Hello,

We run workboats that put technicians onto offshore wind installations. We want a compact gangway on a six-legged, motion-compensated platform (a hexapod), so that one person can walk across while the boat moves. Expected volume is ten a year.

The platform must cancel ±180 mm of heave at up to 0.4 m/s, ±200 mm of surge and sway, and ±12° of roll and pitch. The tip must carry a 100 kg person and reach at least 3.5 m from the centre of the base. Landings lie 1.2 to 2.6 m above our deck and come and go by 300 mm during a transfer. If the boat is driven at the landing, the gangway must give way below 5 kN. People need 500 mm between handrails, and the rails must stand at least 900 mm above the floor.

The base bolts down with twelve M20 on an 1,800 mm circle, in three groups of four, 20° apart within a group. The deck is strengthened over a disc 2.3 m across. Stowed, the unit may be 4.5 m long. Our crane allows 1,400 kg.

Expect salt spray all year and transfers of up to 20 minutes. The generator gives three-phase 200 V, 29 kW. The control cabinet is ordered separately. If the power or one drive fails, nobody may be dropped, and we must still be able to leave the landing.

The builder is a steel and aluminium fabrication shop with a small machine room. At this volume moulds and casting patterns won't pay, and two fitters do all the assembly. We are aiming at €150,000 a unit without the cabinet, so please keep the number of different machined parts down.

Regards,
Fleet engineering

# The design

**What the brief asks of the structure**

The hard case is the person on the tip step with the bridge fully out. That is 981 N at 3.74 m from the centre, or 3.7 kN·m on the platform before the bridge's own weight. Every kilogram forward of the legs costs leg force. So the walkway and the bridge are aluminium, and the base, which only has to sit on the deck, is painted mild steel.

**1. Electric legs, with an 8 mm screw lead**

Hydraulic legs would need about 21 kW of pump output (6 × 8.9 kN × 0.4 m/s), plus hoses that flex over the sea. Ball screws run straight off the customer's supply. Each leg has a 4 kW servo motor of 12.6 N·m at 3,000 rpm.

- Force: 12.6 × 2π × 0.9 / 0.008 = 8.9 kN.
- Speed: 3,000 × 8 / 60 = 400 mm/s. Heaving at 0.4 m/s asks 365 mm/s of a leg.
- A 5 mm lead gives only 250 mm/s. A 10 mm lead gives 7.1 kN, all of which the worst pose is estimated to use.
- The drives are limited to 28 N·m, which keeps the joints' peak at 20 kN: 28 × 2π × 0.9 / 0.008 = 19.8 kN.

Heave of ±180 mm moves a leg between 1,079 and 1,397 mm. The 440 mm stroke runs from 1,017 to 1,457 mm. The limit switches sit 55 mm inside each end, so this motion never trips them.

**2. A motor folded beside the screw keeps the low landings**

The motor is 251 mm long with its encoder. Placed in line, even after saving the 41 mm pulley, it lengthens the leg by 210 mm and lifts the walkway by about 230 mm. The lowest reachable landing would then be 1.34 m, not 1.2 m. A 1:1 toothed belt puts the motor alongside instead.

**3. Joints for legs that lean 28°**

Each leg end has a universal joint: a case-hardened cross in sealed needle cups. At the 20 kN peak each journal takes 10 kN, 20 mm from the cross's hub. On the 29 mm neck there that is about 85 MPa. A swivel bearing at the top frees the third rotation. The leg's square barrel guides four acetal pads, so the rod cannot turn with the screw.

**4. The bridge slides back through its own hinge**

A fixed bridge makes the unit about 5.4 m long when stowed. Two nested sections would double up floor and rails over the overlap, and the legs have no force to spare for that. One 2.7 m bridge therefore slides 1,500 mm on twelve acetal rollers, which run inside two channel tracks. Its outer 350 mm follow the landing.

The price is an interlock. Drawn right in, the bridge may stand only between level and 4.5° down. One switch on the luffing cylinder and one on the cradle hold the drives to this, but can't stop a push.

A 750 W gearmotor drives a rack: 2.4 × 30 × 0.85 / 0.03 = 2.0 kN. Bridge and person on a 27° slope need about 1.0 kN. A slip clutch set to 75 N·m on the 30 mm pinion radius lets go at 2.5 kN. At 120 N·m a horizontal push on that slope would have to reach (120 / 0.03 + 1,000) / cos 27° = 5.6 kN, which is over the 5 kN allowed.

**5. Luffing from above, with a seventh copy of the leg drive**

Person, bridge and cradle put about 5.8 kN·m on the hinge. A cylinder under the floor would have at most the hinge's 150 mm of height as its lever, and so would need 39 kN. A king post beside the passage gives at least 725 mm, and 8 kN is enough.

The cylinder reuses the leg's case, motor, belt, brake and bearings. It has a 5 mm lead and a longer barrel and rod, and gives 14.2 kN. The price aim decides this: one set of machined parts is made seventy times a year.

There is one king post and one stay. Three capped 300 × 50 × 6 tubes carry the far side in torsion, which saves an eighth cylinder.

**6. Holding the luffing cylinder's foot down**

A brake stop pulls with an estimated 17 kN at 24°, which lifts the anchor with 6.9 kN. Alone, the near beam would carry this 790 mm behind its last bolted sleeper. The lift alone gives 5.4 kN·m, about 100 MPa before any hole is counted, and 7 mm of bending. A steel outrigger from the upper frame therefore reaches back under the anchor and holds it with two M16.

**7. A light bridge that is still stiff**

Each side has a track at the bottom, a 40 × 16 chord at the top and a 3 mm plate between. At the front rollers the person and the overhang give about 1.2 kN·m a side. Over 190 mm of depth that is 6.3 kN, or 13 MPa in the chord at a tapped hole.

**8. A base that spreads the load**

A 6 mm plate, 2,060 mm across, stands on a skirt and carries eighteen ribs. It is cut as three sectors, because the whole disc is wider than a 2 m sheet. Twelve M20 hold it on the 1,800 mm circle. Six M16 take the lower frame straight through to the deck.

**9. When something fails**

- Each screw has a spring-applied 20 N·m brake of its own, besides the motor's. On a leg it holds 20 × 2π / 0.008 = 15.7 kN, even with a broken belt.
- Each ball nut has a safety nut at its end, 25 mm long. It runs in the screw's groove without load, and carries the cylinder if the balls are lost.
- A toothed wheel on the screw is compared with the motor's encoder, so a jumped belt is noticed.
- Behind a plug in each foot is a hexagon for winding the cylinder by hand.
- The slip clutch lets a tackle haul the bridge in.
- Safety mats, stop buttons and an edge strip on the stay limit or stop the telescope.

**Cables**

Most of each leg's cables run down notches in its case, and the brake's leaves through a gland in the foot. All have slack at the lower joint and end in a sealed box in the middle of the base, where each leg cable has its own grommet. A central loop feeds the walkway. A spring reel serves the sliding bridge.

**Making, at ten a year**

- Base and frames: S235, laser-cut or sawn, welded, painted. Bolt holes that must match are drilled after welding.
- Cases, caps and pedestals: milled 6061, anodised. No casting patterns.
- Barrels: drawn 6063 tube. Each is gauged, and its pads and cap spigots are finished to suit.
- Rear beams: the shop's own 80 × 80 T-slot extrusion, sawn and drilled.
- Bridge, cradle and rails: aluminium plate and tube, welded, powder-coated.
- Crosses: 16MnCr5, milled, hardened, ground.
- Rollers, pads and cross rings: turned or cut acetal.
- Leg sleeves: coated fabric, with vents at both collars for cooling.
- Bought: motors, screws, bearings, brakes, belts, rack, mats, sensors.

**Assembly and service**

1. Weld the stools to the deck, lay the adaptor on them as a jig, then drill and tap.
2. Bolt down the adaptor and lower frame, and fit the junction box.
3. Build the seven cylinders on the bench. Jack each belt tight.
4. Set the legs in pairs on their pedestals, prop them, and lower the upper frame on.
5. Slide the rear section over the outrigger and bolt it down.
6. Pin the cradle and luffing cylinder. Shim the anchor.
7. Run the bridge in with its rack already shimmed and screwed on, then set the eccentric rollers through openings in its floor.
8. Fit stop blocks, bridge mat, ramp, rails, cables and sleeves.

For a belt change, the leg is propped and its foot comes off. The platform must be propped too: five legs can't hold it. The ball nut is greased through a plug at mid-stroke.

**Check against the brief**

- Heave ±180 mm, surge and sway ±200 mm, roll and pitch ±12°: met one at a time (200 mm, 250 mm, 15°). Missed when the extremes combine. Do you need them together? Longer legs would lift the lowest landing.
- 0.4 m/s heave: met; 0.44 m/s at the top of the range.
- 100 kg at the tip: to be tested. The worst pose is estimated to use 7.1 kN of a leg's rated 8.9 kN, which leaves a reserve of 1.8 kN.
- Reach 3.5 m: met with the platform centred; 3.54 m at the short end of the working reach, luffed 15° up.
- Landings 1.2 to 2.6 m: met; 1.11 to 2.70 m, the outermost 2° of luff only at reduced speed.
- Following 300 mm: met in travel (350 mm). Missed in speed with someone aboard, when the limit is 100 mm/s: a landing that swings through 300 mm and back in under π × 300 / 100 = 9.4 s outruns it, and a gap opens. The landing's speed has to be measured, and the limit matched to it.
- Gives way below 5 kN: to be tested. Near level it takes 2.5 kN plus friction. On the steepest downward slope with a person aboard, weight adds 1.0 kN, and a horizontal push moves the bridge at (75 / 0.03 + 1,000) / cos 27° = 3.9 kN, plus friction. Missed past the working reach at 15° up: the heel, 24 mm over the floor, strikes it after 24 / sin 15° = 93 mm, and nothing then limits the force. The controls must luff the bridge level as it is pushed in, or the heel needs more room.
- 500 mm between rails: met; 600 mm.
- Rails 900 mm high: met along the bridge and to the end of the tip step (1,048 mm). Hoops that slope down beside the step would stand under 900 mm over its outer 0.4 m, so they run level, with a bar half-way up. How far their noses give under a push is to be tested. On a 27° downward slope they lean 0.43 m past the fender, so the landing must have room for them. Missed between rear panels and bridge rails, where a gap of 0.45 to 0.8 m is open. Fixed rails on the cradle must close it without trapping hands. Their place beside the luffing cylinder and the passing bridge rails has to be worked out, and their weight adds to the leg load.
- Base within 2.3 m: met; 2.06 m.
- Deck bolting: pattern met; twelve M20 on 1,800 mm, in three groups of four, 20° apart. They need twelve stools welded to your deck, and the frame's M16 six more. Does the deck allow all eighteen?
- Stowed 4.5 m: met; 4.0 m.
- 1,400 kg: to be weighed; the estimates are 1,155 to 1,260 kg.
- 29 kW: to be tested. The motors' rated outputs add up to 28.8 kW before losses, and short peaks come on top. The cabinet must cap the draw at 29 kW; heaving at 0.4 m/s takes at most 6 × 8.9 × 0.365 / 0.9 = 21.7 kW at the shafts of the legs' motors.
- 20-minute transfers: to be tested. The motors have no fans.
- Power or drive failure: brakes hold the load, 15.7 kN on a leg against an estimated 7.1 kN. With a leg's drive dead, luff and telescope draw the bridge clear; with the telescope's, a tackle does; with the luff's, the telescope can still draw it back within the working reach. Braked legs let the tip move with the boat, so how a person then gets off must be worked out. Leaving under power needs a battery in the cabinet. A safety nut backs up each ball nut. The screws have no second load path, and their fatigue reserve must be worked out.
- Salt spray: to be tested. Joint blocks, rod heads, swivel housings and ramp pins are only blackened and would rust; they first need a sea-proof coating or stainless steel.
- €150,000: not costed. The shared cylinder, welded structure and lack of moulds serve it. Prices of bought parts and the two fitters' hours are still needed.

The model that follows doesn't have the cradle's rails or the matched following speed yet. It can't be released until both are in it, the pushed-in bridge is kept off the floor, the blackened parts are protected from the sea, and the way off with braked legs and the screws' fatigue reserve are known.

design.py (build123d, millimetres) builds the pieces and their assembly, and ends with product, the parts list, where each made piece names the folder of its shop programs. Its other words: bodies: what moves as one, the first standing still; joins: how the copies of a body hold; joints: a tree, each at 0 in the pose drawn; stops: copies that meet at the end of a range; loops: pins that close a linkage; couples: gears, screws, belts and cables; followers: pushed along until they touch; cables: drawn only; order: each copy with the way it comes from, and how far; show: about six seconds of the product at work; stands: false if it is held, hung or bolted down; mounted: what a wall, door or bench holds; slings: cloth or cord fast to two bodies; carries: the load of its use; yearly: how many are made in a year; spec: the ratings, loads, sizes and flows of such a product; drives: what moves each axis; tools: tool points with their payload; tolerances: datums, sizes and fits that matter, by piece. Part 1 of 6:

FILE: design.py
"""Shipboard motion-compensated gangway: six electric legs carry a walkway whose bridge luffs and telescopes."""

from functools import cache
from math import asin, atan2, cos, degrees, hypot, pi, radians, sin, tan
from typing import NamedTuple

from build123d import *


X, Y, Z = (1, 0, 0), (0, 1, 0), (0, 0, 1)
BACK_X, BACK_Y, DOWN = (-1, 0, 0), (0, -1, 0), (0, 0, -1)
STANDING, HANGING = (Align.CENTER, Align.CENTER, Align.MIN), (Align.CENTER, Align.CENTER, Align.MAX)
SIDES = (-1, 1)
PITCH_OF = {3: 0.5, 4: 0.7, 5: 0.8, 6: 1, 8: 1.25, 10: 1.5, 12: 1.75, 16: 2, 20: 2.5}  # ISO 261 coarse
CLEAR_OF = {3: 3.4, 4: 4.5, 5: 5.5, 6: 6.6, 8: 9, 10: 11, 12: 13.5, 16: 17.5, 20: 22}  # ISO 273 medium
LEAD_IN = 0.5  # chamfer at the mouth of a seat
EDGE_BREAK = 0.3  # chamfer on the open cut edges of pieces too large for the tumbler, made by hand before folding and welding
FINE = 1.5  # pitch of the large fine threads


class Section(NamedTuple):
    """A stock section: w along the piece's Y, h along its Z."""
    kind: str
    w: float
    h: float = 0
    wall: float = 0
    r: float = 0


class Stick(NamedTuple):
    """A sawn length along X, measured on its centre line, with the mitres of its ends."""
    section: Section
    length: float
    start: float = 0
    end: float = 0


class Holes(NamedTuple):
    """Like holes, by their mouths. With a pitch they are tapped; sink is a countersink's diameter."""
    at: list
    along: tuple
    d: float
    depth: float
    pitch: float = 0
    blind: bool = False
    sink: float = 0
    reamed: bool = False

    @property
    def drilled(self):
        return self.depth + 3 * self.pitch * self.blind


class Pan(NamedTuple):
    """A sheet with four flanges folded down; outside sizes, inner bend radius r."""
    length: float
    width: float
    height: float
    t: float
    r: float


def tapped(at, along, d, depth, blind=False, pitch=None):
    return Holes(at, along, d, depth, pitch or PITCH_OF[d], blind)


def clear(at, along, screw, depth, sunk=False):
    return Holes(at, along, CLEAR_OF[screw], depth, sink=2.24 * screw * sunk)


def polar(r, angle):
    return r * cos(radians(angle)), r * sin(radians(angle))


def corners(x, y):
    return [(x, y), (-x, y), (-x, -y), (x, -y)]


def level(points, z):
    return [(x, y, z) for x, y in points]


# ---------------------------------------------------------------- pose

PLATFORM_Z = 1688  # top of the upper frame, with the legs at mid-stroke
SURGE, HEAVE, PITCH = -50, -78, 3  # nose up
LUFF = -2.5  # bridge against platform, tip down

# ---------------------------------------------------------------- deck adaptor

CORNERS = (0, 120, 240)
ADAPTOR_R, ADAPTOR_Z, ADAPTOR_T, DRAIN_R = 1030, 160, 6, 40
SKIRT_R, SKIRT_H, SKIRT_FACETS, SKIRT_BEND_R = 1014, ADAPTOR_Z - ADAPTOR_T, 3, 10
RIBS, RIB_T, RIB_H, RIB_TOE = 18, 8, 70, 20
FACET = 360 / RIBS
WALL_R = 760
RIB_L = SKIRT_R - WALL_R
RIB_OUTLINE = [(0, 0), (RIB_L, 0), (RIB_L, RIB_TOE), (RIB_L - RIB_H + RIB_TOE, RIB_H), (0, RIB_H)]
SKIRT_RIB = Stick(Section("rect", RIB_T, 10), SKIRT_H)  # one down each corner of the skirt
SKIRT_CORNER_R = SKIRT_R - SKIRT_BEND_R / cos(radians(FACET / 2)) + SKIRT_BEND_R + ADAPTOR_T
DECK_BOLTS = [polar(900, a) for a in (-30, -10, 10, 30)]  # 12 x M20 on a circle of 1800
# The bolt holes are matched after welding: seats and plates are drilled through the lower frame's sleeves, and the stools, on deck, through the adaptor.
# Seats and stools are solid, so that a hole may lie 10 off their middle
STOOL_BAR = Section("round", 60)
DECK_STOOL = Stick(STOOL_BAR, SKIRT_H)  # welded to the ship's deck
DECK_STOOL_THREAD = tapped([(SKIRT_H, 0, 0)], BACK_X, 20, 38, blind=True)
FRAME_STOOL_THREAD = tapped([(SKIRT_H, 0, 0)], BACK_X, 16, 28, blind=True)  # six more stools take the frame's bolts straight to the deck
FRAME_SEAT = Stick(STOOL_BAR, RIB_H)
FRAME_SEAT_HOLE = clear([(RIB_H, 0, 0)], BACK_X, 16, RIB_H)
SCUPPER_D, SCUPPERS = 30, [polar(WALL_R - 25, s * 45) for s in SIDES]  # they drain the well inside the ring wall
BOX_FEET_R, EARTH_AT, SENSOR_R, SENSOR_FEET = 70, (330, -110), 400, corners(50, 35)
ADAPTOR_THREADS = tapped(level([(BOX_FEET_R, 0), EARTH_AT] + [(SENSOR_R + x, y) for x, y in SENSOR_FEET], ADAPTOR_T), DOWN, 6, ADAPTOR_T)

# ---------------------------------------------------------------- six-sided frames

FRAME_R, FRAME_SHORT, FRAME_W, MITRE = 870, 460, 80, 30  # centre to short side, its length, tube width
FRAME_LONG = 2 * FRAME_R * sin(radians(60)) - FRAME_SHORT / 2
FRAME_FRONT = FRAME_R / 2 + FRAME_SHORT / 2 * sin(radians(60))  # centre to long side
MITRE_LOSS = FRAME_W * tan(radians(MITRE))
LOWER_TUBE, UPPER_TUBE = Section("box", FRAME_W, 60, 4, 6), Section("box", FRAME_W, 80, 3, 6)
LOWER_SHORT, LOWER_LONG, UPPER_SHORT, UPPER_LONG = (Stick(tube, side - MITRE_LOSS, MITRE, -MITRE) for tube in (LOWER_TUBE, UPPER_TUBE) for side in (FRAME_SHORT, FRAME_LONG))
LOWER_Z, FRAME_BOLTS = ADAPTOR_Z + RIB_H, (-380, 380)
FRAME_BOLTS_AT = [Vector(FRAME_FRONT - FRAME_W / 2, y).rotate(Axis.Z, -s * 60) for s, y in zip(SIDES, FRAME_BOLTS)]  # on one adaptor plate
ADAPTOR_HOLES = [clear(level(DECK_BOLTS, ADAPTOR_T), DOWN, 20, ADAPTOR_T), clear([(p.X, p.Y, ADAPTOR_T) for p in FRAME_BOLTS_AT], DOWN, 16, ADAPTOR_T)]
BOLT_SLEEVE = Stick(Section("tube", 30, wall=6), LOWER_TUBE.h + 3)  # stands proud, so that it alone bears the bolt's 66 kN, at 146 MPa
FRAME_WASHER = (17, 30, 3)  # ISO 7089 M16
LOWER_LONG_HOLES = Holes([(LOWER_LONG.length / 2 + x, 0, LOWER_TUBE.h / 2) for x in FRAME_BOLTS], DOWN, BOLT_SLEEVE.section.w, LOWER_TUBE.h)
COVER_T, COVER_INSET = 2, 6
RATING_L, RATING_H, RATING_T, RATING_Y = 120, 60, 1, 565  # plate on the near long side of the upper frame
POWER_D, SIGNAL_D, LEAD_D, SWITCH_LEAD_D = 14, 8, 6, 4  # cables
GROMMET_AT, GROMMET_SEAT, GROMMET_BORE = (-200, -350), 50, 42
GROMMET_WAYS = [(x, y, POWER_D if y < 0 else SIGNAL_D) for x, y in corners(9, 9)]
JOINT_R, JOINT_PAIR = 750, 200
CORNER_T = 15
CORNER_OUTLINE = [(110, -215), (110, 215), (0, 275), (-115, 140), (-115, -140), (0, -275)]
PEDESTAL_BOLTS = corners(85, 35)
CORNER_THREADS = tapped(level(PEDESTAL_BOLTS, CORNER_T), DOWN, 12, CORNER_T)
WALKWAY_BOLT_X, WALKWAY_BOLT_Y, BOLTED_SLEEPERS = (-20, 20), 366, (FRAME_FRONT - FRAME_W - 40, -400)  # 8 x M16
WALKWAY_BOLTS = [(x + dx, s * WALKWAY_BOLT_Y) for x in BOLTED_SLEEPERS for s in SIDES for dx in WALKWAY_BOLT_X]  # drilled from one template, after welding
COVER_HOLES = clear(level(WALKWAY_BOLTS, COVER_T), DOWN, 16, COVER_T)
PAD_W, PAD_T = 80, 20
PAD_REACH = FRAME_SHORT / 2 + (FRAME_R + BOLTED_SLEEPERS[1]) * tan(radians(MITRE)) - FRAME_W / cos(radians(MITRE)) - WALKWAY_BOLT_Y
PAD_OUTLINE = [(-PAD_W / 2, -35), (PAD_W / 2, -35), *((s * PAD_W / 2, PAD_REACH + s * PAD_W / 2 * tan(radians(MITRE))) for s in (1, -1))]
PAD_THREADS = tapped([(x, 0, PAD_T) for x in WALKWAY_BOLT_X], DOWN, 16, PAD_T)
PAD_GUSSET, PAD_GUSSET_T = [(0, 0), (-60, 0), (-60, -8), (-8, -52), (0, -52)], 8
LUG, LUG_Y, LUG_EYE = Stick(Section("rect", 70, 50), 80), 180, 45
LUG_THREAD = tapped([(LUG_EYE, 0, LUG.section.h / 2)], DOWN, 20, LUG.section.h)

# ---------------------------------------------------------------- universal joints

JOINT_H, YOKE_GAP, LAND_H, JOINT_SWING = 75, 76, 2, 30
BLOCK_W, BLOCK_T, BLOCK_PITCH = 48, 26, 26
CUP_BORE, CUP_D, CUP_L, CUP_FLOOR = 25, 32, 18, 1.3  # sealed needle cup BK2518-RS
BLOCK_THREADS = tapped([(s * BLOCK_PITCH / 2, -JOINT_H, BLOCK_T / 2) for s in SIDES], Y, 12, 24, blind=True)
YOKE_SCREWS = corners((YOKE_GAP + BLOCK_T) / 2, BLOCK_PITCH / 2)
CROSS_T, CROSS_HUB, CROSS_NECK_D, CROSS_ROOT_R, CROSS_SHOULDER = 32, 26, 29, 1, YOKE_GAP / 2 - 2
CROSS_REACH, JOURNAL_D = YOKE_GAP / 2 + CUP_L - CUP_FLOOR - 0.4, CUP_BORE - 0.01  # 25 h5
CROSS_ARM = [(JOURNAL_D - 2, CROSS_REACH), (JOURNAL_D, CROSS_REACH - 1), (JOURNAL_D, CROSS_SHOULDER), (CROSS_NECK_D, CROSS_SHOULDER), (CROSS_NECK_D, CROSS_HUB)]
# A ring on each arm leads the force along the journal from hub to block, so that the journal's end stays off the cup's floor.
CROSS_END_PLAY = 0.3  # of hub and both rings between the blocks: more than their widths can stray together
CROSS_RING_BORE, CROSS_RING_D, CROSS_RING_L = CROSS_NECK_D + 0.2, 48, (YOKE_GAP - CROSS_END_PLAY) / 2 - CROSS_HUB
SEAL_H, SEAL_W, SEAL_GRIP, SEAL_SQUEEZE, SEAL_ROOM = 4, 6, 0.5, 0.4, 10.5  # V-ring VA: it grips the arm inside that ring, and its lip stays on the block through the end play
CROSS_RING_INSIDE = [(CROSS_NECK_D + SEAL_ROOM, CROSS_RING_L), (CROSS_NECK_D + SEAL_ROOM, YOKE_GAP / 2 - CROSS_HUB - SEAL_W), (CROSS_RING_BORE, YOKE_GAP / 2 - CROSS_HUB - SEAL_W),
                     (CROSS_RING_BORE, CROSS_ROOT_R), (CROSS_RING_BORE + 2 * CROSS_ROOT_R, 0)]
GREASE_WAY_D, NIPPLE_THREAD_L = 6, 5.5  # one nipple feeds all the cups of a joint, and the grease flushes out past their lips
CROSS_WAYS = [Holes([(*polar(CROSS_REACH, a), 0)], (*polar(-1, a), 0), GREASE_WAY_D, CROSS_REACH) for a in (0, 180, 90, 270)]
CROSS_NIPPLE_THREAD = tapped([(0, 0, CROSS_T / 2)], DOWN, 6, (CROSS_T - GREASE_WAY_D) / 2, blind=True)
PLATE_T, SINK_D, SINK_H = 22, 19, 13  # pedestals and leg feet, with counterbores for M12
PEDESTAL_L, PEDESTAL_W, PEDESTAL_CORNER = 210, 260, 20
PEDESTAL_SCREWS = [(x, s * JOINT_PAIR / 2 + y) for s in SIDES for x, y in YOKE_SCREWS]
PEDESTAL_HOLES = clear(level(PEDESTAL_SCREWS, 0), Z, 12, PLATE_T)
PEDESTAL_SINKS = Holes(PEDESTAL_HOLES.at, Z, SINK_D, SINK_H)
PEDESTAL_BOLT_HOLES = clear(level(PEDESTAL_BOLTS, 0), Z, 12, PLATE_T)

# ---------------------------------------------------------------- electric cylinder, Z from its lower pivot, motor toward +X

STROKE, LEG_MIN, LEG_LEAD, LUFF_LEAD = 440, 1017, 8, 5
PULLEY_GAP, PULLEY_TEETH, BELT_PITCH, BELT_W, BELT_T = 128, 28, 8, 30, 2.6  # belt 480-8M-30
PULLEY_D, PULLEY_L, PULLEY_BORE, KEY_W, KEY_H, KEY_L, KEYWAY_DEPTH = PULLEY_TEETH * BELT_PITCH / pi - 1.4, 41, 24, 8, 7, 28, 3.3
CASE_Z, CASE_W, CASE_H, CASE_CORNER, CASE_ROOM_H = JOINT_H + PLATE_T, 132, 115, 20, 91
CASE_TOP = CASE_Z + CASE_H
BRAKE_ROOM_D, BELT_ROOM_W, NOTCH_D, NOTCH_AT = 114, 88, 18, (44, 58)
AIR_W, AIR_DEPTH, AIR_H, AIR_CORNER = 68, 16, 50, 10  # three ways round the motor's end of foot and case let air in under the sleeve's hem
AIR_WAYS = [Pos(PULLEY_GAP, 0) * Rot(0, 0, a) * Pos(CASE_W / 2, 0) for a in (-90, 0, 90)]
MOTOR_W, MOTOR_PILOT_D, MOTOR_FLANGE_T, MOTOR_L, MOTOR_SHAFT_L, MOTOR_COLLAR_L = 130, 110, 14, 215, 58, 18  # 130 servo flange
MOTOR_SEAT_W, TAKE_UP = MOTOR_PILOT_D + 0.2, 4  # the motor slides in slots; a jack screw pushes it out to tension the belt
MOTOR_NUT_W, MOTOR_NUT_H, NUT_POCKET_L, NUT_POCKET_H, NUT_ROOF = 13, 6.5, 28, 11, 11  # square nuts DIN 557 M8, in pockets from the sides
MOTOR_BOLTS = [polar(145 / 2, a) for a in (45, 135, 225, 315)]
NUT_POCKET_Y = MOTOR_BOLTS[0][1] - MOTOR_NUT_W / 2 - 0.3
NUT_POCKETS = [Plane((PULLEY_GAP + x, s * NUT_POCKET_Y, CASE_H - NUT_ROOF - NUT_POCKET_H / 2), x_dir=X, z_dir=(0, s, 0)).location for s in SIDES for x, _ in MOTOR_BOLTS[:2]]
MOTOR_PLUG = (-42, 50, MOTOR_L + 22)
THRUST_BORE, THRUST_D, THRUST_L, THRUST_LIP_D = 25, 62, 30, 52  # ball screw support pair 25TAC62
THRUST_Z = CASE_TOP - MOTOR_COLLAR_L
PULLEY_Z = THRUST_Z - PULLEY_L
BRAKE_D, BRAKE_H, BRAKE_PILOT_D, BRAKE_PILOT_H, BRAKE_BOLTS = 110, 34, 50, 3, [polar(48, a) for a in CORNERS]
BRAKE_HEX, BRAKE_HEX_TOP = 16, CASE_Z + BRAKE_H - 2  # 18.5 over its corners: the locknut's core of 18.9 passes
SCREW_LOCKNUT = (35, 40, 18)  # KMT 4: face, outside, width
WHEEL_D, WHEEL_T, WHEEL_TEETH, WHEEL_NOTCH, PICKUP_GAP, PICKUP_H = 86, 4, 24, 5.5, 1, 12  # the screw's own encoder: a toothed wheel and its sensor
WHEEL_Z, PICKUP_REACH = PULLEY_Z - WHEEL_T, (CASE_W - WHEEL_D) / 2 - PICKUP_GAP
WHEEL_FLATS, SCREW_THREAD_TOP = 21, WHEEL_Z + 1.5  # two flats at the end of the pulley's seat drive the wheel
TIES, GLAND_AT = corners(37, 37), (85, 0)
FOOT_BOLTS = [(x, s * y) for x, y in ((-52, 52), (66, 55), (178, 50)) for s in SIDES]
FOOT_HOLES = clear(level(FOOT_BOLTS, PLATE_T), DOWN, 8, PLATE_T)
FOOT_YOKE_HOLES = clear([(y, x, PLATE_T) for x, y in YOKE_SCREWS], DOWN, 12, PLATE_T)
FOOT_SINKS = Holes(FOOT_YOKE_HOLES.at, DOWN, SINK_D, SINK_H)
FOOT_BRAKE_THREADS = tapped(level(BRAKE_BOLTS, PLATE_T), DOWN, 5, 13, blind=True)
FOOT_GLAND_THREAD = tapped([(*GLAND_AT, PLATE_T)], DOWN, 12, PLATE_T + LAND_H, pitch=FINE)
CRANK_PLUG_D, CRANK_AF, CRANK_H, CRANK_TONGUE_L = 26, 16, 14, 5  # behind this plug a socket reaches a hexagon that is keyed to the motor's pulley, to wind the cylinder by hand
FOOT_CRANK_THREAD = tapped([(PULLEY_GAP, 0, PLATE_T)], DOWN, CRANK_PLUG_D, PLATE_T + LAND_H, pitch=FINE)
FOOT_DOWEL_D, FOOT_DOWEL_L, FOOT_DOWELS = 6, 16, [(-56, 35), (168, -38)]  # with the brake's pilot they centre it on the screw
FOOT_DOWEL_HOLES = Holes(level(FOOT_DOWELS, PLATE_T), DOWN, FOOT_DOWEL_D, FOOT_DOWEL_L / 2 + 2, blind=True, reamed=True)
# In the case the dowel beside the screw has a hole, and the far one a slot that points at it, so that any foot fits any case.
CASE_DOWEL_HOLE, DOWEL_SLOT_TRAVEL = FOOT_DOWEL_HOLES._replace(at=level(FOOT_DOWELS[:1], 0), along=Z), 2
DOWEL_SLOT_PLACE = Plane((*FOOT_DOWELS[1], 0), x_dir=Vector(FOOT_DOWELS[1]) - FOOT_DOWELS[0], z_dir=Z).location
CASE_PICKUP_THREAD = tapped([(-CASE_W / 2, 0, WHEEL_Z + WHEEL_T / 2 - CASE_Z)], X, 12, (CASE_W - BRAKE_ROOM_D) / 2 + 1, pitch=1)
CASE_SIGHT_THREAD = tapped([(70, CASE_W / 2, PULLEY_Z + 2 + BELT_W / 2 - CASE_Z)], BACK_Y, 20, (CASE_W - BELT_ROOM_W) / 2, pitch=FINE)  # the belt is seen and its tension gauged here
CASE_FOOT_THREADS = tapped(level(FOOT_BOLTS, 0), Z, 8, 20, blind=True)
CASE_TIE_THREADS = tapped(level(TIES, CASE_H), DOWN, 8, CASE_H - CASE_ROOM_H)
BARREL_TUBE = Section("box", 100, 100, 5, 4)  # cold-drawn; each barrel is gauged, and its spigots and pads are finished to that size, less the play given here
BARREL_IN = BARREL_TUBE.w - 2 * BARREL_TUBE.wall
SPIGOT_W, SPIGOT_H, CAP_CORNER = BARREL_IN - 0.3, 8, BARREL_TUBE.r
THRUST_CAP_H, THRUST_CAP_BORE, THRUST_RELIEF_D, THRUST_RELIEF_H = 22, 36, 50, 2
THRUST_CAP_SEAT = THRUST_Z + THRUST_L - CASE_TOP  # bored to the measured width of its bearing pair, to nip the outer rings by 0.02
THRUST_CAP_HOLES = clear(level(TIES, 0), Z, 8, THRUST_CAP_H + SPIGOT_H)
JACK_THREAD = tapped([(BARREL_TUBE.w / 2, 0, MOTOR_FLANGE_T / 2)], BACK_X, 6, 13, blind=True)
BUFFER_T, LOWER_BUFFER, UPPER_BUFFER = 20, (36, 50), (62, 84)  # 90 Shore A; each can give 12 before metal meets
BARREL_Z = CASE_TOP + THRUST_CAP_H
NUT_Z = BARREL_Z + BUFFER_T  # under the ball nut, fully retracted
SCREW_D, SCREW_TAIL_D, SCREW_TAIL_L, SCREW_END_Z, SCREW_NUT_D = 32, 20, 16, CASE_Z + 8, 20
NUT_D, NUT_L, NUT_FLANGE_D, NUT_FLANGE_T, NUT_FLATS = 50, 115, 80, 14, 62  # DIN 69051 flanged nut, with its safety nut
SAFETY_NUT_L = 25  # at the ball nut's upper end; it runs in the screw's groove with play, and takes the load if the balls are lost
NUT_TURN = 67.5  # so that its grease port, between two bolts, faces +Y
NUT_BOLTS = [polar(65 / 2, NUT_TURN + a + b) for a in (0, 180) for b in (-45, 0, 45)]
NUT_PORT = tapped([(0, NUT_FLANGE_D / 2, NUT_FLANGE_T / 2)], BACK_Y, 6, 8)
NUT_GREASE_WAY = Holes(NUT_PORT.at, BACK_Y, 3, NUT_FLANGE_D / 2)
BUFFER_ROOM_D = NUT_FLANGE_D + 2  # in the thrust cap's spigot: it takes the lower buffer and the heads of the carrier screws
SCREW_TOP = NUT_Z + STROKE + NUT_L + 12  # 12 for the give of the upper buffer
ROD_D, ROD_BORE, ROD_THREAD_L, ROD_TUBE_D = 60, 52, 24, 61  # ground from precision tube, cold-drawn to 0.15 on its bore
CARRIER_D, CARRIER_L, CARRIER_SEAT = 88, 60, 32
THREAD_RELIEF, ROD_THREAD_CUT = 5, CARRIER_L - CARRIER_SEAT + 3
CARRIER_BORE = [(ROD_D, CARRIER_L), (ROD_D, CARRIER_SEAT + THREAD_RELIEF), (ROD_D + 0.5, CARRIER_SEAT + THREAD_RELIEF), (ROD_D + 0.5, CARRIER_SEAT), (NUT_D + 0.1, CARRIER_SEAT), (NUT_D + 0.1, 0)]
CARRIER_THREADS = tapped(level(NUT_BOLTS, 0), Z, 8, 18, blind=True)
GUIDE_W, GUIDE_L, GUIDE_T, GUIDE_CORNER, GUIDE_PLAY = 30, 40, 6, 5, 0.25
GUIDE_FLOOR = BARREL_IN / 2 - GUIDE_PLAY - GUIDE_T
GUIDE_PLACES = [Rot(0, 0, a) * Plane((GUIDE_FLOOR, 0, CARRIER_L / 2), x_dir=Z, z_dir=X).location for a in range(0, 360, 90)]
KEY_PLACE = Plane((PULLEY_BORE / 2 - 4, 0, PULLEY_Z + PULLEY_L / 2), x_dir=Z, z_dir=X).location
TAIL_BUSH_BORE, TAIL_BUSH_D, TAIL_BUSH_L = SCREW_TAIL_D + 0.05, ROD_BORE - 0.5, SCREW_TAIL_L - 0.1  # its washer bears on the screw's end, not on the bush
FRONT_CAP_H, FRONT_BOSS_D, FRONT_BOSS_H, BUSH_D, BUSH_L, FRONT_LAND_D = 48, 80, 15, 68, 60, 62
WIPER_H, WIPER_GROOVE_D, WIPER_GROOVE_W, WIPER_LIP_D = 7, 68, 5, 65  # closed groove ISO 6195 A: its lip holds the wiper in
FRONT_CAP_HOLES = clear(level(TIES, -SPIGOT_H), Z, 8, SPIGOT_H + FRONT_CAP_H)
FRONT_EYE_THREAD = tapped([(BARREL_TUBE.w / 2, 22, FRONT_CAP_H / 2)], BACK_X, 8, 15, blind=True)  # for a lifting eye, which stays in on the luffing cylinder
BUSH_BORE, BUSH_PRESS, WIPER_SQUEEZE = ROD_D + 0.15, 0.08, 0.5  # pressing closes the bore by 0.05
BARREL = Stick(BARREL_TUBE, BUFFER_T + STROKE + NUT_FLANGE_T + CARRIER_L + BUFFER_T + SPIGOT_H)
# From a limit switch to its buffer. At full speed a leg runs 20 in the 50 ms until the brakes bite and 9 more against them, the luffing rod 13 and 9.
# A switch sees the carrier all the way from there to the buffer.
OVERTRAVEL = 55
SWITCH_Z = [NUT_Z + NUT_FLANGE_T + travel for travel in (OVERTRAVEL, STROKE + CARRIER_L - OVERTRAVEL)]
LEVEL_SWITCH_Z = NUT_Z + NUT_FLANGE_T + STROKE / 2 + CARRIER_L  # on the luffing cylinder: it sees the carrier while the bridge lies between level and 4.5 degrees down
BREATHER_Z = NUT_Z + NUT_FLANGE_T / 2
GREASE_Z = BREATHER_Z + STROKE / 2  # at mid-stroke the ball nut's nipple stands behind this plug
BARREL_THREADS, LUFF_BARREL_THREADS = ([tapped([(z - BARREL_Z, 0, BARREL_TUBE.h / 2) for z in heights], DOWN, 12, BARREL_TUBE.wall, pitch=1),
                                        tapped([(z - BARREL_Z, BARREL_TUBE.w / 2, 0) for z in (BREATHER_Z, GREASE_Z)], BACK_Y, 12, BARREL_TUBE.wall, pitch=FINE)]
                                       for heights in (SWITCH_Z, [*SWITCH_Z, LEVEL_SWITCH_Z]))
TIE_L, TIE_DEPTH = 660, 16
END_WASHER = (9, 32, 4)

# Swivel, Z from the upper pivot
HEAD_T, HEAD_L, HEAD_CORNER, HEAD_COLLAR_D = 14, YOKE_GAP + 2 * BLOCK_T, 5, 38
SWIVEL_BORE, SWIVEL_D, SWIVEL_L, SWIVEL_Z = 30, 55, 19, -100  # double-row bearing 3006
SWIVEL_FOOT, SWIVEL_RING, SWIVEL_RING_T = SWIVEL_Z - SWIVEL_L, (49, 58), 3  # the ring leads the rod's thrust into the outer race
ROD_TOP, HOUSING_FLOOR = SWIVEL_FOOT - SWIVEL_RING_T, SWIVEL_FOOT + 0.5  # the bearing stands proud, so that the rod clamps it
SPINDLE_END = SWIVEL_FOOT - 12
SPINDLE = [(SWIVEL_BORE - 2, SPINDLE_END), (SWIVEL_BORE, SPINDLE_END + 1), (SWIVEL_BORE, SWIVEL_Z), (HEAD_COLLAR_D, SWIVEL_Z), (HEAD_COLLAR_D, -JOINT_H - HEAD_T)]
HEAD_HOLES = clear([(x, y, -JOINT_H - HEAD_T) for x, y in YOKE_SCREWS], Z, 12, HEAD_T)
HOUSING_D, HOUSING_LIP_D, HOUSING_TOP, HOUSING_END = 72, 48, SWIVEL_Z + 5, HOUSING_FLOOR - ROD_THREAD_L
SOCKET = [(ROD_D, -ROD_THREAD_L), (ROD_D, -THREAD_RELIEF), (ROD_D + 0.5, -THREAD_RELIEF), (ROD_D + 0.5, 0)]  # M60 x 1.5, from the rod's end
HOUSING_HOLE = Holes([(HOUSING_D / 2, 0, SWIVEL_Z - 5)], BACK_X, 6, 4, blind=True)  # for a hook spanner
HOUSING_BORE = [(d, HOUSING_FLOOR + z) for d, z in SOCKET] + [(SWIVEL_D, HOUSING_FLOOR), (SWIVEL_D, SWIVEL_Z), (HOUSING_LIP_D, SWIVEL_Z), (HOUSING_LIP_D, HOUSING_TOP)]
ROD_Z = NUT_FLANGE_T + CARRIER_SEAT  # above the underside of the ball nut
ROD_L = LEG_MIN + ROD_TOP - NUT_Z - ROD_Z

# ---------------------------------------------------------------- sleeves: rows of (z, x from, x to, half width, corner radius, slant)

CLOTH_T, BAND_W, BAND_T = 1, 12, 1
NECK_R, CUFF_R, COLLAR_T = 90, 86, 25
# Air rises from the hem past the motor and leaves through both collars; the gaiter pumps it as the leg works. A sleeve sheds about 8 W a degree.
NECK_VENT_W, NECK_VENT_DEPTH, CUFF_VENT_D, CUFF_VENTS = 60, 22, 25, [polar(61, a) for a in range(0, 360, 45)]
HEM = (-CASE_W / 2, PULLEY_GAP + CASE_W / 2, CASE_W / 2, CASE_CORNER, 0)
NECK, WAIST, CUFF = ((-r, r, r, r - 4, 0) for r in (NECK_R, NECK_R + CLOTH_T, CUFF_R))
MOTOR_COVER = [(JOINT_H, *HEM), (CASE_Z, *HEM), (140, -84, 204, 76, 36, 0), (185, -88, 211, 86, 50, 3), (229, -92, 206, 79, 48, 6), (269, -98, 214, 91, 58, 2),
               (309, -93, 208, 82, 54, -3), (349, -100, 216, 94, 62, -6), (389, -94, 209, 84, 56, -2), (429, -101, 212, 96, 66, 3), (469, -95, 200, 88, 70, 5),
               (502, -101, 166, 97, 84, 4), (535, -94, 122, 90, 84, 2), (565, *NECK), (867, *NECK)]
GAITER = [(-575, *WAIST), (-520, *WAIST), (-490, -101, 106, 102, 96, 1), (-460, -104, 112, 106, 100, 4), (-430, -120, 126, 122, 116, 7), (-400, -108, 114, 109, 103, 5),
          (-370, -124, 127, 125, 119, 1), (-340, -107, 116, 110, 104, -4), (-310, -119, 117, 118, 112, -7), (-280, -101, 104, 100, 94, -4), (-250, -109, 114, 110, 104, 1),
          (-220, -96, 99, 95, 90, 4), (-190, -101, 103, 101, 96, 3), (-165, -91, 92, 91, 87, 1), (HOUSING_END, *CUFF), (-55, *CUFF)]
BOOT_BACK = 60  # the boot is open toward the middle of the base
BOOT = [(z, -half, half, BOOT_BACK + PEDESTAL_L / 2 + bulge, r, slant) for z, half, bulge, r, slant in
        [(0, 195, 0, 60, 0), (PLATE_T, 195, 0, 60, 0), (45, 215, 9, 70, 0), (68, 226, 4, 80, 1), (91, 250, 11, 90, 0), (114, 256, 2, 100, -1), (137, 274, 4, 110, 0), (150, 278, -2, 110, 0), (160, 280, -4, 110, 0)]]

# ---------------------------------------------------------------- rear section, from the top centre of the upper frame

BEAM_Y, BEAM_W, BEAM_FROM, BEAM_TO, BEAM_VOID = 450, 80, -1340, 640, 40
BEAM_WALL = (BEAM_W - BEAM_VOID) / 2
# The maker's own extrusion: slot 8 of the 40 series, as (half width, depth), in walls thick enough to be tapped.
SLOT_PITCH, SLOT_HALF = 40, [(4, 0), (4, 4), (9, 4), (9, 7), (4, 12)]
SLEEPER = Stick(Section("rect", 80, 25), 2 * BEAM_Y + BEAM_W)
SLEEPER_T, SLEEPER_X = SLEEPER.section.h, (*BOLTED_SLEEPERS, 55, -800, -1280)
BEAM_Z, BEAM_TOP = SLEEPER_T + BEAM_W / 2, SLEEPER_T + BEAM_W
FLOOR_X, FLOOR_Y, FLOOR_T, BRIDGE_Y = (-1163, 550), (-290, 348), 5, 50
WHEEL_STRIP, STRIP_GAUGE = Stick(Section("rect", 25, 5), FLOOR_X[1] - FLOOR_X[0]), 570  # the ramp's wheels run on these, on each side of the mat
STRIP_TOP, FLOOR_SCREW_Y = SLEEPER_T + FLOOR_T + WHEEL_STRIP.section.h, [BRIDGE_Y + s * STRIP_GAUGE / 2 for s in SIDES]
BOND_Y, CAP_T = -325, 4  # screws of the earth lead and the cable cover; thickness of the tubes' end caps
FLOOR_SCREWS = [(x, y) for x in SLEEPER_X[:4] for y in FLOOR_SCREW_Y]
FLOOR_HOLES = clear(level(FLOOR_SCREWS, FLOOR_T), DOWN, 6, FLOOR_T)
STRIP_HOLES = clear([(x - FLOOR_X[0], 0, WHEEL_STRIP.section.h / 2) for x in SLEEPER_X[:4]], DOWN, 6, WHEEL_STRIP.section.h, sunk=True)
SAFETY_MAT_T, SAFETY_MAT_BEVEL, REAR_MAT_L, MAT_W = 7, 30, 1585, 540  # studded against slipping; they sense whoever stands on them
MAT_LEAD_AT = (-490, 300)  # the rear mat's lead passes under the wheel strip
MAT_LEAD_HOLE = Holes([(*MAT_LEAD_AT, FLOOR_T)], DOWN, 12, FLOOR_T)
DUCT, DUCT_AT, DUCT_FOOT, DUCT_SCREWS_X = Pan(980, 100, 105, 3, 4), (-50, -300), 35, SLEEPER_X[1:3]  # cable cover: a channel on its side, open toward the near beam
DUCT_HOLES = [Holes([(x - DUCT_AT[0], s * DUCT.width / 2, BOND_Y - DUCT_AT[1]) for x in DUCT_SCREWS_X], (0, -s, 0), d, DUCT.t) for s, d in zip(SIDES, (14, CLEAR_OF[6]))]
SLEEPER_HOLES = [clear([(SLEEPER.length / 2 + s * BEAM_Y, 0, -SLEEPER_T / 2) for s in SIDES], Z, 12, SLEEPER_T, sunk=True),
                 clear([(SLEEPER.length / 2 + s * WALKWAY_BOLT_Y, x, SLEEPER_T / 2) for s in SIDES for x in WALKWAY_BOLT_X], DOWN, 16, SLEEPER_T),
                 tapped([(SLEEPER.length / 2 + y, 0, SLEEPER_T / 2) for y in (*FLOOR_SCREW_Y, BOND_Y)], DOWN, 6, SLEEPER_T)]
STEP, STEP_AT = Pan(320, 570, BEAM_W, 4, 5), (-1325, 45)
TREAD_W, TREAD_L, TREAD_PITCH, MAT_T = 70, 520, 108, 3
TAIL_BOX, TAIL_BOX_X, TAIL_BOX_SCREWS = Pan(240, 2 * BEAM_Y + BEAM_W, 150, 4, 5), -1080, corners(50, BEAM_Y)
HUB_L, HUB_H, HUB_EAR, HUB_PITCH, TAIL_GROMMETS = 364, 30, 6, 350, [(60, s * 378) for s in SIDES]  # sealed distributor under the tail box
HUB_PORTS = [*((20 * k - 145, 14) for k in range(14)), (145, 30)]  # (place, diameter): fourteen M12 sockets, and an M27 for the control cable
HUB_SCREWS = [(0, s * HUB_PITCH / 2) for s in SIDES]
FLOOR_RELIEFS = Holes([(TAIL_BOX_X + x, y, FLOOR_T) for x, y in HUB_SCREWS], DOWN, 6, FLOOR_T)  # room for the tips of its screws
# A steel outrigger runs from the rear corner of the upper frame into the tail box, and holds the cylinder's anchor down by two M16, on shims.
# With the 17 kN of a brake stop it bears 100 MPa, the beam 50 and the feet of the rail posts 66
OUTRIGGER_Y, OUTRIGGER_SPLAY, OUTRIGGER_BOLTS, OUTRIGGER_CAP_T, ANCHOR_SHIM = -170, 35, (290, 340), 3, (17, 36, 2)
OUTRIGGER = Stick(Section("box", 80, UPPER_TUBE.h, 5, 8), 380, OUTRIGGER_SPLAY, OUTRIGGER_SPLAY)
OUTRIGGER_POST = Stick(Section("round", ANCHOR_SHIM[1]), 108)
OUTRIGGER_POST_Z = SLEEPER_T - ANCHOR_SHIM[2] - OUTRIGGER_POST.length
OUTRIGGER_HOLES = Holes([(x, 0, OUTRIGGER.section.h / 2) for x in OUTRIGGER_BOLTS], DOWN, OUTRIGGER_POST.section.w, OUTRIGGER.section.h)
OUTRIGGER_POST_HOLE = clear([(0, 0, 0)], X, 16, OUTRIGGER_POST.length)
HOLD_DOWNS = [(-FRAME_R - x, OUTRIGGER_Y - y) for x, y in (polar(r, OUTRIGGER_SPLAY) for r in OUTRIGGER_BOLTS)]
TAIL_BOX_NOTCH = (-292, -176, 22)  # in the front flange: from, to, and what is left over it
TAIL_BOX_HOLES = [clear(level(TAIL_BOX_SCREWS, 0), DOWN, 10, TAIL_BOX.t), tapped(level(HUB_SCREWS, 0), DOWN, 4, TAIL_BOX.t), Holes(level(TAIL_GROMMETS, 0), DOWN, GROMMET_SEAT, TAIL_BOX.t),
                  Holes([(x - TAIL_BOX_X, y, 0) for x, y in HOLD_DOWNS], DOWN, OUTRIGGER_POST.section.w + 8, TAIL_BOX.t)]
TAIL_BAR, TAIL_BAR_X, TAIL_EYE_Y, LAMP_Y = Stick(Section("box", 60, 70, 5, 2), 1300), -1200, 615, -555
TAIL_BAR_Z = SLEEPER_T - TAIL_BOX.height - TAIL_BAR.section.h / 2
TAIL_PLUG = Stick(Section("rect", 45, 55), TAIL_BAR.length - 2 * TAIL_EYE_Y)  # welded under the top wall
TAIL_PLUG_THREAD = tapped([(TAIL_PLUG.length / 2, 0, TAIL_PLUG.section.h / 2)], DOWN, 20, 32, blind=True)
TAIL_BAR_HOLES = [clear([(TAIL_BAR.length / 2 + s * TAIL_EYE_Y, 0, TAIL_BAR.section.h / 2) for s in SIDES], DOWN, 20, TAIL_BAR.section.wall),
                  tapped([(TAIL_BAR.length / 2 + LAMP_Y, -TAIL_BAR.section.w / 2, 0)], Y, 20, TAIL_BAR.section.wall, pitch=FINE)]

# Rail panels: centre lines, from the middle of the panel on top of its beam
RAIL, POST, THIN_RAIL = Section("box", 40, 40, 2, 2), Section("box", 40, 40, 4, 2), Section("box", 30, 30, 2, 2)  # posts and feet bear 500 N a metre of rail
FOOT_L, FOOT_W, FOOT_T, FOOT_PITCH = 110, 50, 15, 80
RAIL_FOOT_HOLES = clear([(k * FOOT_PITCH / 2, 0, FOOT_T) for k in (-1, 0, 1)], DOWN, 10, FOOT_T)  # the third hole vents the post
PANEL_X, PANEL_L, PANEL_BARS, PANEL_TOP, PANEL_CHAMFER, PANEL_POSTS = -530, 1600, (110, 445, 820), 1080, 100, (-500, 100, 500)
PANEL_MITRE = 22.5
PANEL_RAIL, PANEL_END, PANEL_CORNER = (Stick(RAIL, length, PANEL_MITRE, -PANEL_MITRE) for length in
                                       (PANEL_L - 2 * PANEL_CHAMFER, PANEL_TOP - PANEL_BARS[0] - 2 * PANEL_CHAMFER, hypot(PANEL_CHAMFER, PANEL_CHAMFER)))
PANEL_STUB = Stick(RAIL, PANEL_RAIL.length / 2 + PANEL_POSTS[0] - RAIL.w / 2, PANEL_MITRE)
PANEL_POST = Stick(POST, PANEL_TOP - FOOT_T - RAIL.w / 2)
PANEL_LONG_BAR, PANEL_SHORT_BAR = (Stick(RAIL, b - a - RAIL.w) for a, b in zip(PANEL_POSTS, PANEL_POSTS[1:]))
STOP_BOX_W, STOP_BOX_H, STOP_BUTTON_H, STOP_BOX_SCREWS = 68, 52, 26, corners(26, 26)[::2]
MAT_BOX_Z, STOP_PLATE_T = 320, 8  # the yellow box on the far middle post
# A stop button faces inboard, flush with the rails, on the first and the last far post: 1020 and 910 above the mats
STOP_BOX_Z, TIP_STOP_Z, STOP_BRACKET = 950, 980, Stick(Section("angle", 80, 80, 6), 70)
STOP_SEAT = (STOP_BRACKET.length / 2, 44, STOP_BRACKET.section.wall)
STOP_BRACKET_THREADS = tapped([(STOP_SEAT[0] + x, STOP_SEAT[1] + y, STOP_SEAT[2]) for x, y in STOP_BOX_SCREWS], DOWN, 4, STOP_BRACKET.section.wall)
STOP_PLATE_THREADS = tapped(level(STOP_BOX_SCREWS, STOP_PLATE_T), DOWN, 4, STOP_PLATE_T)

# Luffing hinge and cylinder
PIVOT_X, PIVOT_Z, PIVOT_D, PIVOT_PIN_L = 580, 150, 30, 76
BRACKET_L, BRACKET_W, BRACKET_EAR, BRACKET_PITCH, BRACKET_R = 120, 50, 25, 90, 30
BRACKET_RISE = PIVOT_Z - BEAM_TOP
BRACKET_HOLES = clear([(s * BRACKET_PITCH / 2, BRACKET_EAR - BRACKET_RISE, BRACKET_W / 2) for s in SIDES], BACK_Y, 12, BRACKET_EAR)
DOWEL_D, BRACKET_DOWEL_L, BRACKET_DOWELS = 12, 30, (-18, 18)  # they carry the cylinder's reaction into the beam
DOWEL_WAY_D = 14  # in the beam's underside: with the brackets lined up and screwed down, beam and bracket are reamed together and pinned through it
BRACKET_DOWEL_HOLES = Holes([(x, -BRACKET_RISE, BRACKET_W / 2) for x in BRACKET_DOWELS], Y, DOWEL_D, BRACKET_DOWEL_L / 2 + 2, blind=True, reamed=True)
PIN_D, KEEPER_D, KEEPER_T, KEEPER_SCREWS = PIVOT_D - 0.03, 54, 6, [polar(20.5, a + 90) for a in CORNERS]  # a pin's flange is screwed down: it can neither turn nor walk out
PIVOT_PIN = [(KEEPER_D - 2, KEEPER_T), (KEEPER_D, KEEPER_T - 1), (KEEPER_D, 0), (PIN_D, 0), (PIN_D, 1 - PIVOT_PIN_L), (PIN_D - 2, -PIVOT_PIN_L)]
KEEPER_HOLES = clear(level(KEEPER_SCREWS, KEEPER_T), DOWN, 5, KEEPER_T)
BRACKET_THREADS = tapped(level(KEEPER_SCREWS, BRACKET_W), DOWN, 5, 12, blind=True)
PIVOT_BUSH_D, PIVOT_BUSH_L, PIVOT_FLANGE_D, PIVOT_FLANGE_T = 34, 24, 42, 2  # flanged bush ISO 3547, 30 x 34 x 26
BALL_SEAT_D, BALL_D, BALL_W, BALL_RACE_W, BALL_LIP_D = 47, 40.7, 22, 18, 43  # spherical plain bearing GE 30, ISO 12240-1
PIVOT_BUSH = [(PIVOT_D + 0.1, -PIVOT_BUSH_L), (PIVOT_BUSH_D - 1, -PIVOT_BUSH_L), (PIVOT_BUSH_D + BUSH_PRESS, 1 - PIVOT_BUSH_L), (PIVOT_BUSH_D + BUSH_PRESS, 0),
              (PIVOT_FLANGE_D, 0), (PIVOT_FLANGE_D, PIVOT_FLANGE_T), (PIVOT_D + 0.1, PIVOT_FLANGE_T)]
CYLINDER_Y, ANCHOR_AT, LUFF_RANGE = -350, (-1190, 190), (-16.9, 17)  # the bridge works within 15 degrees both ways; here the cylinder's buffers end it
ANCHOR_L, ANCHOR_LUG_W, ANCHOR_STEP, ANCHOR_SCREWS = 200, YOKE_GAP - 1, BEAM_TOP - ANCHOR_AT[1], (-45, 0, 45)
DOWEL_L, ANCHOR_DOWELS = 100, (-80, 80)  # reamed through beam and anchor together; they carry the cylinder's pull
ANCHOR_W = CYLINDER_Y + ANCHOR_LUG_W / 2 + BEAM_Y - BEAM_W / 2
ANCHOR_THREADS = tapped([(x, BEAM_Z - ANCHOR_AT[1], ANCHOR_W) for x in ANCHOR_SCREWS], DOWN, 12, 24, blind=True)
ANCHOR_DOWEL_HOLES = Holes([(x, BEAM_Z - ANCHOR_AT[1], ANCHOR_W) for x in ANCHOR_DOWELS], DOWN, DOWEL_D, DOWEL_L - BEAM_W + 4, blind=True, reamed=True)
ANCHOR_PIN = [(d, s * z) for s in SIDES for d, z in [*CROSS_ARM[:2], (JOURNAL_D, ANCHOR_LUG_W / 2), (CUP_BORE + 0.04, ANCHOR_LUG_W / 2 - 2)][::-s]]
ANCHOR_FOOT_THREADS = tapped([(x - ANCHOR_AT[0], SLEEPER_T - ANCHOR_AT[1], CYLINDER_Y + ANCHOR_LUG_W / 2 - y) for x, y in HOLD_DOWNS], Y, 16, 31, blind=True)
ANCHOR_NIPPLE_THREAD = tapped([(0, BLOCK_W / 2, ANCHOR_LUG_W / 2)], BACK_Y, 6, BLOCK_W / 4)
ANCHOR_SEAL_DEPTH, ANCHOR_GROOVE_D = SEAL_W - (YOKE_GAP - ANCHOR_LUG_W) / 2, 22  # a groove round the pin's middle leads the grease into its bore
ANCHOR_PIN_WAY = Holes([(CUP_BORE / 2, 0, 0)], BACK_X, 4, CUP_BORE / 2 - 1)
APEX = (-300, 690)  # top of the king post, from the hinge
LUFF_MIN = round(hypot(PIVOT_X + APEX[0] - ANCHOR_AT[0], PIVOT_Z + APEX[1] - ANCHOR_AT[1])) - STROKE / 2
LUFF_EXTRA = 230  # its barrel is so much longer than a leg's
STOP_TUBE = Stick(Section("tube", 75, wall=7), LUFF_EXTRA)
LUFF_BARREL = Stick(BARREL_TUBE, BARREL.length + LUFF_EXTRA)
EYE_REACH, EYE_W, EYE_FLAT, EYE_END, EYE_NECK_D = 130, 26, 65, 34, 62  # it finds its own place between the gussets
EYE_LOCK = tapped([(HOUSING_D / 2, 0, -EYE_REACH - 15)], BACK_X, 6, 7)  # the eye is turned square to its pin, and locked
EYE_BODY = [(HOUSING_D - 2, -EYE_REACH - ROD_THREAD_L), (HOUSING_D, 1 - EYE_REACH - ROD_THREAD_L), (HOUSING_D, 15 - EYE_REACH), (EYE_NECK_D, 20 - EYE_REACH),
            (EYE_NECK_D, EYE_END - 10), (EYE_NECK_D - 20, EYE_END)]
LUFF_ROD_L = LUFF_MIN - EYE_REACH - NUT_Z - ROD_Z

BEAM_HOLES = [tapped([(PANEL_X + x + s * FOOT_PITCH / 2, 0, BEAM_W / 2) for x in PANEL_POSTS for s in SIDES], DOWN, 10, BEAM_WALL),
              tapped([(PIVOT_X + s * BRACKET_PITCH / 2, 0, BEAM_W / 2) for s in SIDES], DOWN, 12, BEAM_WALL),
              Holes([(PIVOT_X + x, 0, BEAM_W / 2) for x in BRACKET_DOWELS], DOWN, DOWEL_D, BEAM_WALL, reamed=True),
              Holes([(PIVOT_X + x, 0, -BEAM_W / 2) for x in BRACKET_DOWELS], Z, DOWEL_WAY_D, BEAM_WALL, sink=DOWEL_WAY_D + 2 * LEAD_IN),
              tapped([(x, 0, -BEAM_W / 2) for x in SLEEPER_X], Z, 12, BEAM_WALL),
              tapped([(TAIL_BOX_X + x, 0, -BEAM_W / 2) for x, _ in TAIL_BOX_SCREWS[:2]], Z, 10, BEAM_WALL),
              clear([(ANCHOR_AT[0] + x, BEAM_W / 2, 0) for x in ANCHOR_SCREWS], BACK_Y, 12, BEAM_WALL),
              Holes([(ANCHOR_AT[0] + x, -BEAM_W / 2, 0) for x in ANCHOR_SCREWS], Y, SINK_D, BEAM_WALL, sink=SINK_D + 2 * LEAD_IN),  # the heads pass, and clamp the inner wall alone
              Holes([(ANCHOR_AT[0] + x, -BEAM_W / 2, 0) for x in ANCHOR_DOWELS], Y, DOWEL_D, BEAM_W, sink=DOWEL_D + 2 * LEAD_IN, reamed=True)]

# ---------------------------------------------------------------- bridge, X and Z from the luffing hinge, Y from its own middle

BRIDGE_FROM, BRIDGE_L, BRIDGE_HALF = 125, 2700, 340
BRIDGE_TO = BRIDGE_FROM + BRIDGE_L
SLIDE_RANGE, WORKING_FROM = (-1400, 100), -250  # the outer 350 are its working reach
SIDE_T, SIDE_Z = 3, (-65, 180)
CHORD = Stick(Section("rect", 40, 16), BRIDGE_L)
TRACK = Stick(Section("channel", 80, 40, 8), BRIDGE_L)
JOIST, JOIST_Z = Stick(Section("box", 40, 40, 5, 1), 2 * BRIDGE_HALF), 20
TRACK_Z, DECK_Z, DECK_T = JOIST_Z - TRACK.section.w / 2, JOIST_Z + JOIST.section.h, 4
RAIL_Y, RAIL_TOP, RAIL_BARS, RAIL_POSTS, RAIL_NOSE = BRIDGE_HALF - CHORD.section.w / 2, 1100, (270, 570, 860), (450, 1220, 1990, 2610), 40
RAIL_FOOT_TOP = SIDE_Z[1] + FOOT_T
BAY = (RAIL_POSTS[1] - RAIL_POSTS[0]) / 2
RACK_JOISTS = [RAIL_POSTS[0] + k * BAY for k in range(6)]
JOIST_X = [BRIDGE_FROM + JOIST.section.w / 2, *RACK_JOISTS, RAIL_POSTS[-1], BRIDGE_TO - JOIST.section.w / 2]
DECK_GLANDS = [(2555, 286), (2500, 286)]  # for the cable from the reel and that of the range sensor
DECK_GLAND_THREADS = tapped([(x - BRIDGE_FROM - BRIDGE_L / 2, y, DECK_T) for x, y in DECK_GLANDS], DOWN, 12, DECK_T, pitch=FINE)
POST_STUB = Stick(Section("box", 40, 60, 4, 2), SIDE_Z[1] - CHORD.section.h - DECK_Z - DECK_T)  # leads a post's moment from the chord into its joist
BRIDGE_RAIL = Stick(RAIL, RAIL_POSTS[-1] - RAIL_POSTS[0] + RAIL.w / 2 + RAIL_NOSE)
BRIDGE_POST = Stick(POST, RAIL_TOP - RAIL.w / 2 - RAIL_FOOT_TOP)
BRIDGE_LONG_BAR, BRIDGE_SHORT_BAR = (Stick(THIN_RAIL, RAIL_POSTS[k + 1] - RAIL_POSTS[k] - RAIL.w) for k in (0, 2))
HOOP_D, HOOP_WALL, HOOP_BEND_R, HOOP_LOW = 38, 3, 76, 425
HOOP = [(RAIL_POSTS[-1] + RAIL.w / 2, RAIL_TOP), (3285, RAIL_TOP), (3285, HOOP_LOW), (RAIL_POSTS[-1] + RAIL.w / 2, HOOP_LOW)]  # level to the end of the tip step
HOOP_BAR, HOOP_BAR_Z = Stick(THIN_RAIL, HOOP[1][0] - HOOP[0][0]), (RAIL_TOP + HOOP_LOW) / 2  # to the middle of the hoop's nose, round which its end is notched
STRUT_X, STRUT_LEAN = 2755, 30
STRUT = Stick(THIN_RAIL, (HOOP_LOW - HOOP_D / 2 - RAIL_FOOT_TOP) / cos(radians(STRUT_LEAN)), -STRUT_LEAN, -STRUT_LEAN)
WEB_T, WEB_Z, EAR_X, EAR_R = 2, (RAIL_BARS[0] - THIN_RAIL.w / 2, HOOP_LOW - HOOP_D / 2), 2850, 75  # a web fills the bay between last post and strut, and an ear stands over it
WEB_OUTLINE = [*((HOOP[0][0], z) for z in WEB_Z[::-1]), *((STRUT_X - THIN_RAIL.w / 2 / cos(radians(STRUT_LEAN)) + (z - RAIL_FOOT_TOP) * tan(radians(STRUT_LEAN)), z) for z in WEB_Z)]
BRIDGE_FEET_X = (*RAIL_POSTS, STRUT_X - 33)  # the strut leans over its foot, so both its bolts lie behind it
BRIDGE_BOLTS_X = [x + s * FOOT_PITCH / 2 for x in RAIL_POSTS for s in SIDES] + [BRIDGE_FEET_X[-1] - FOOT_PITCH / 2, BRIDGE_FEET_X[-1]]
CHORD_THREADS = tapped([(x - BRIDGE_FROM, 0, CHORD.section.h / 2) for x in BRIDGE_BOLTS_X], DOWN, 10, CHORD.section.h)
TIP, MAT_BORDER, FENDER_W, FENDER_SCREWS = Pan(460, 560, 45, 4, 5), 20, 45, (-200, 0, 200)
FENDER_Z, TIP_RIB_T, TIP_RIB_Y = -27, 10, 110  # the ribs taper to half their depth
TIP_HOLES = clear([(TIP.length / 2, y, FENDER_Z) for y in FENDER_SCREWS], BACK_X, 8, TIP.t)
FENDER_THREADS = tapped([(0, y, FENDER_Z) for y in FENDER_SCREWS], X, 8, 16)
RANGE_AT, RANGE_D, RANGE_L, RANGE_LUG = (95, -250), 40, 90, Stick(Section("rect", 50, 12), 52)  # a sensor under the tip step measures the way to the landing
RANGE_THREAD = tapped([(RANGE_LUG.length / 2, 0, -RANGE_LUG.section.h / 2)], Z, 20, RANGE_LUG.section.h, pitch=FINE)
RAMP, RAMP_HINGE, RAMP_PIN, RAMP_PIN_D, RAMP_PIN_L = Pan(420, 560, 44, 4, 6), (85, 38), (186, -26), 12, 12  # hinge on the bridge, the same pin on the ramp
RAMP_TOE, RAMP_TAPER, RAMP_TAPER_H = -RAMP.length / 2, (-145, -65), 24  # the side flanges taper toward the toe and end short of it
# The ramp always stands on its two wheels. Their axle lies over the lip of the toe bar, which so stays 3 above the mat at every slope
RAMP_WHEEL_D, RAMP_WHEEL_W, WHEEL_PIN_L, LIP_GAP, MEAN_SLOPE = 40, 15.5, 16, 3, 30
WHEEL_ARM_T, WHEEL_ARM_R, WHEEL_ARM_L = 10, 14, 175
TOE_L, TOE_W, TOE_NOSE, TOE_LIP, TOE_BEVEL = RAMP.width - 2 * (RAMP.t + WHEEL_ARM_T), 100, 25, 2.5, 12  # a wedge, flush with the ramp, from arm to arm
TOE_T, TOE_SCREWS = TOE_LIP + TOE_W * tan(radians(TOE_BEVEL)), [(45, y) for y in (-225, -75, 75, 225)]  # from the toe
RAMP_AXLE = Vector(-TOE_NOSE, -TOE_LIP) + polar(WHEEL_STRIP.section.h + RAMP_WHEEL_D / 2 - SAFETY_MAT_T - LIP_GAP, 90 - MEAN_SLOPE)
WHEEL_ARM_THREAD = tapped([(RAMP_AXLE.X, RAMP_AXLE.Y, WHEEL_ARM_T)], DOWN, 10, WHEEL_ARM_T)
RAMP_HOLES = [*(clear([(RAMP_PIN[0], s * RAMP.width / 2, RAMP_PIN[1])], (0, -s, 0), 10, RAMP.t) for s in SIDES), clear([(RAMP_TOE + x, y, 0) for x, y in TOE_SCREWS], DOWN, 4, RAMP.t, sunk=True)]
TOE_THREADS = tapped(level(TOE_SCREWS, -RAMP.t), DOWN, 4, 14)
TIP_MAT, RAMP_MAT = ((pan.length - 2 * MAT_BORDER, pan.width - 2 * MAT_BORDER) for pan in (TIP, RAMP))
RAMP_WASHER = (10.5, 20, 2)  # ISO 7089 M10
RAMP_LUG_T, RAMP_LUG_R, RAMP_PLAY = 10, 16, RAMP_WASHER[2] + 1
RAMP_LUG_HOLE = Holes([(0, 0, RAMP_LUG_T)], DOWN, RAMP_PIN_D + 0.2, RAMP_LUG_T)

# ---------------------------------------------------------------- cradle, from the luffing hinge

CRADLE_Z, CRADLE_FROM, CRADLE_TO = -70, -60, 1490
NEAR_BEAM = Stick(Section("channel", 120, 50, 10), CRADLE_TO - CRADLE_FROM)
CRADLE_TOP, NEAR_IN, NEAR_OUT = CRADLE_Z + NEAR_BEAM.section.w, CYLINDER_Y + NEAR_BEAM.section.h / 2, CYLINDER_Y - NEAR_BEAM.section.h / 2
NEAR_BEAM_HOLES = Holes([(180 - CRADLE_FROM + 192 * k, 10, NEAR_BEAM.section.wall) for k in range(6)], DOWN, 25, NEAR_BEAM.section.wall, sink=26)
GUSSET_T, CHEEK_T, CHEEK_Y = 10, 12, BRIDGE_Y + BRIDGE_HALF + SIDE_T + 3
CHEEK_OUTLINE = [(-45, -45), (120, CRADLE_Z), (CRADLE_TO, CRADLE_Z), (CRADLE_TO, 0), (CRADLE_TO - 300, CRADLE_TOP), (-45, CRADLE_TOP)]
BOSS_D, BOSS_FACE = 60, BEAM_Y - BRACKET_W / 2 - PIVOT_FLANGE_T - 0.5  # both bosses are faced and bored in line after welding
NEAR_BOSS_L, FAR_BOSS_L, BOSS_HOLE = BOSS_FACE + NEAR_OUT, BOSS_FACE - CHEEK_Y, (0, 0, BOSS_D + 0.4)
CROSS_TUBE, CROSS_TUBE_X = Stick(Section("box", 300, 50, 6, 2), CHEEK_Y + CHEEK_T - NEAR_OUT), (350, 835, 1340)  # in torsion they carry the far side, which has no stay
TUBE_CAP_T, TUBE_CAP_DRAIN = CROSS_TUBE.section.wall, (0, -12, 8)  # a cap on each end keeps the box square, so that 930 N m gives 6 MPa of shear
STAY_TUBE, STAY_TOE, STAY_END_X, APEX_ROOM = Section("channel", 60, NEAR_BEAM.section.h, 6), 1480, 1390, 75
POST_LEAN = degrees(atan2(-APEX[0], APEX[1]))
STAY_FALL = degrees(atan2(APEX[1] - CRADLE_TOP, STAY_TOE - APEX[0]))
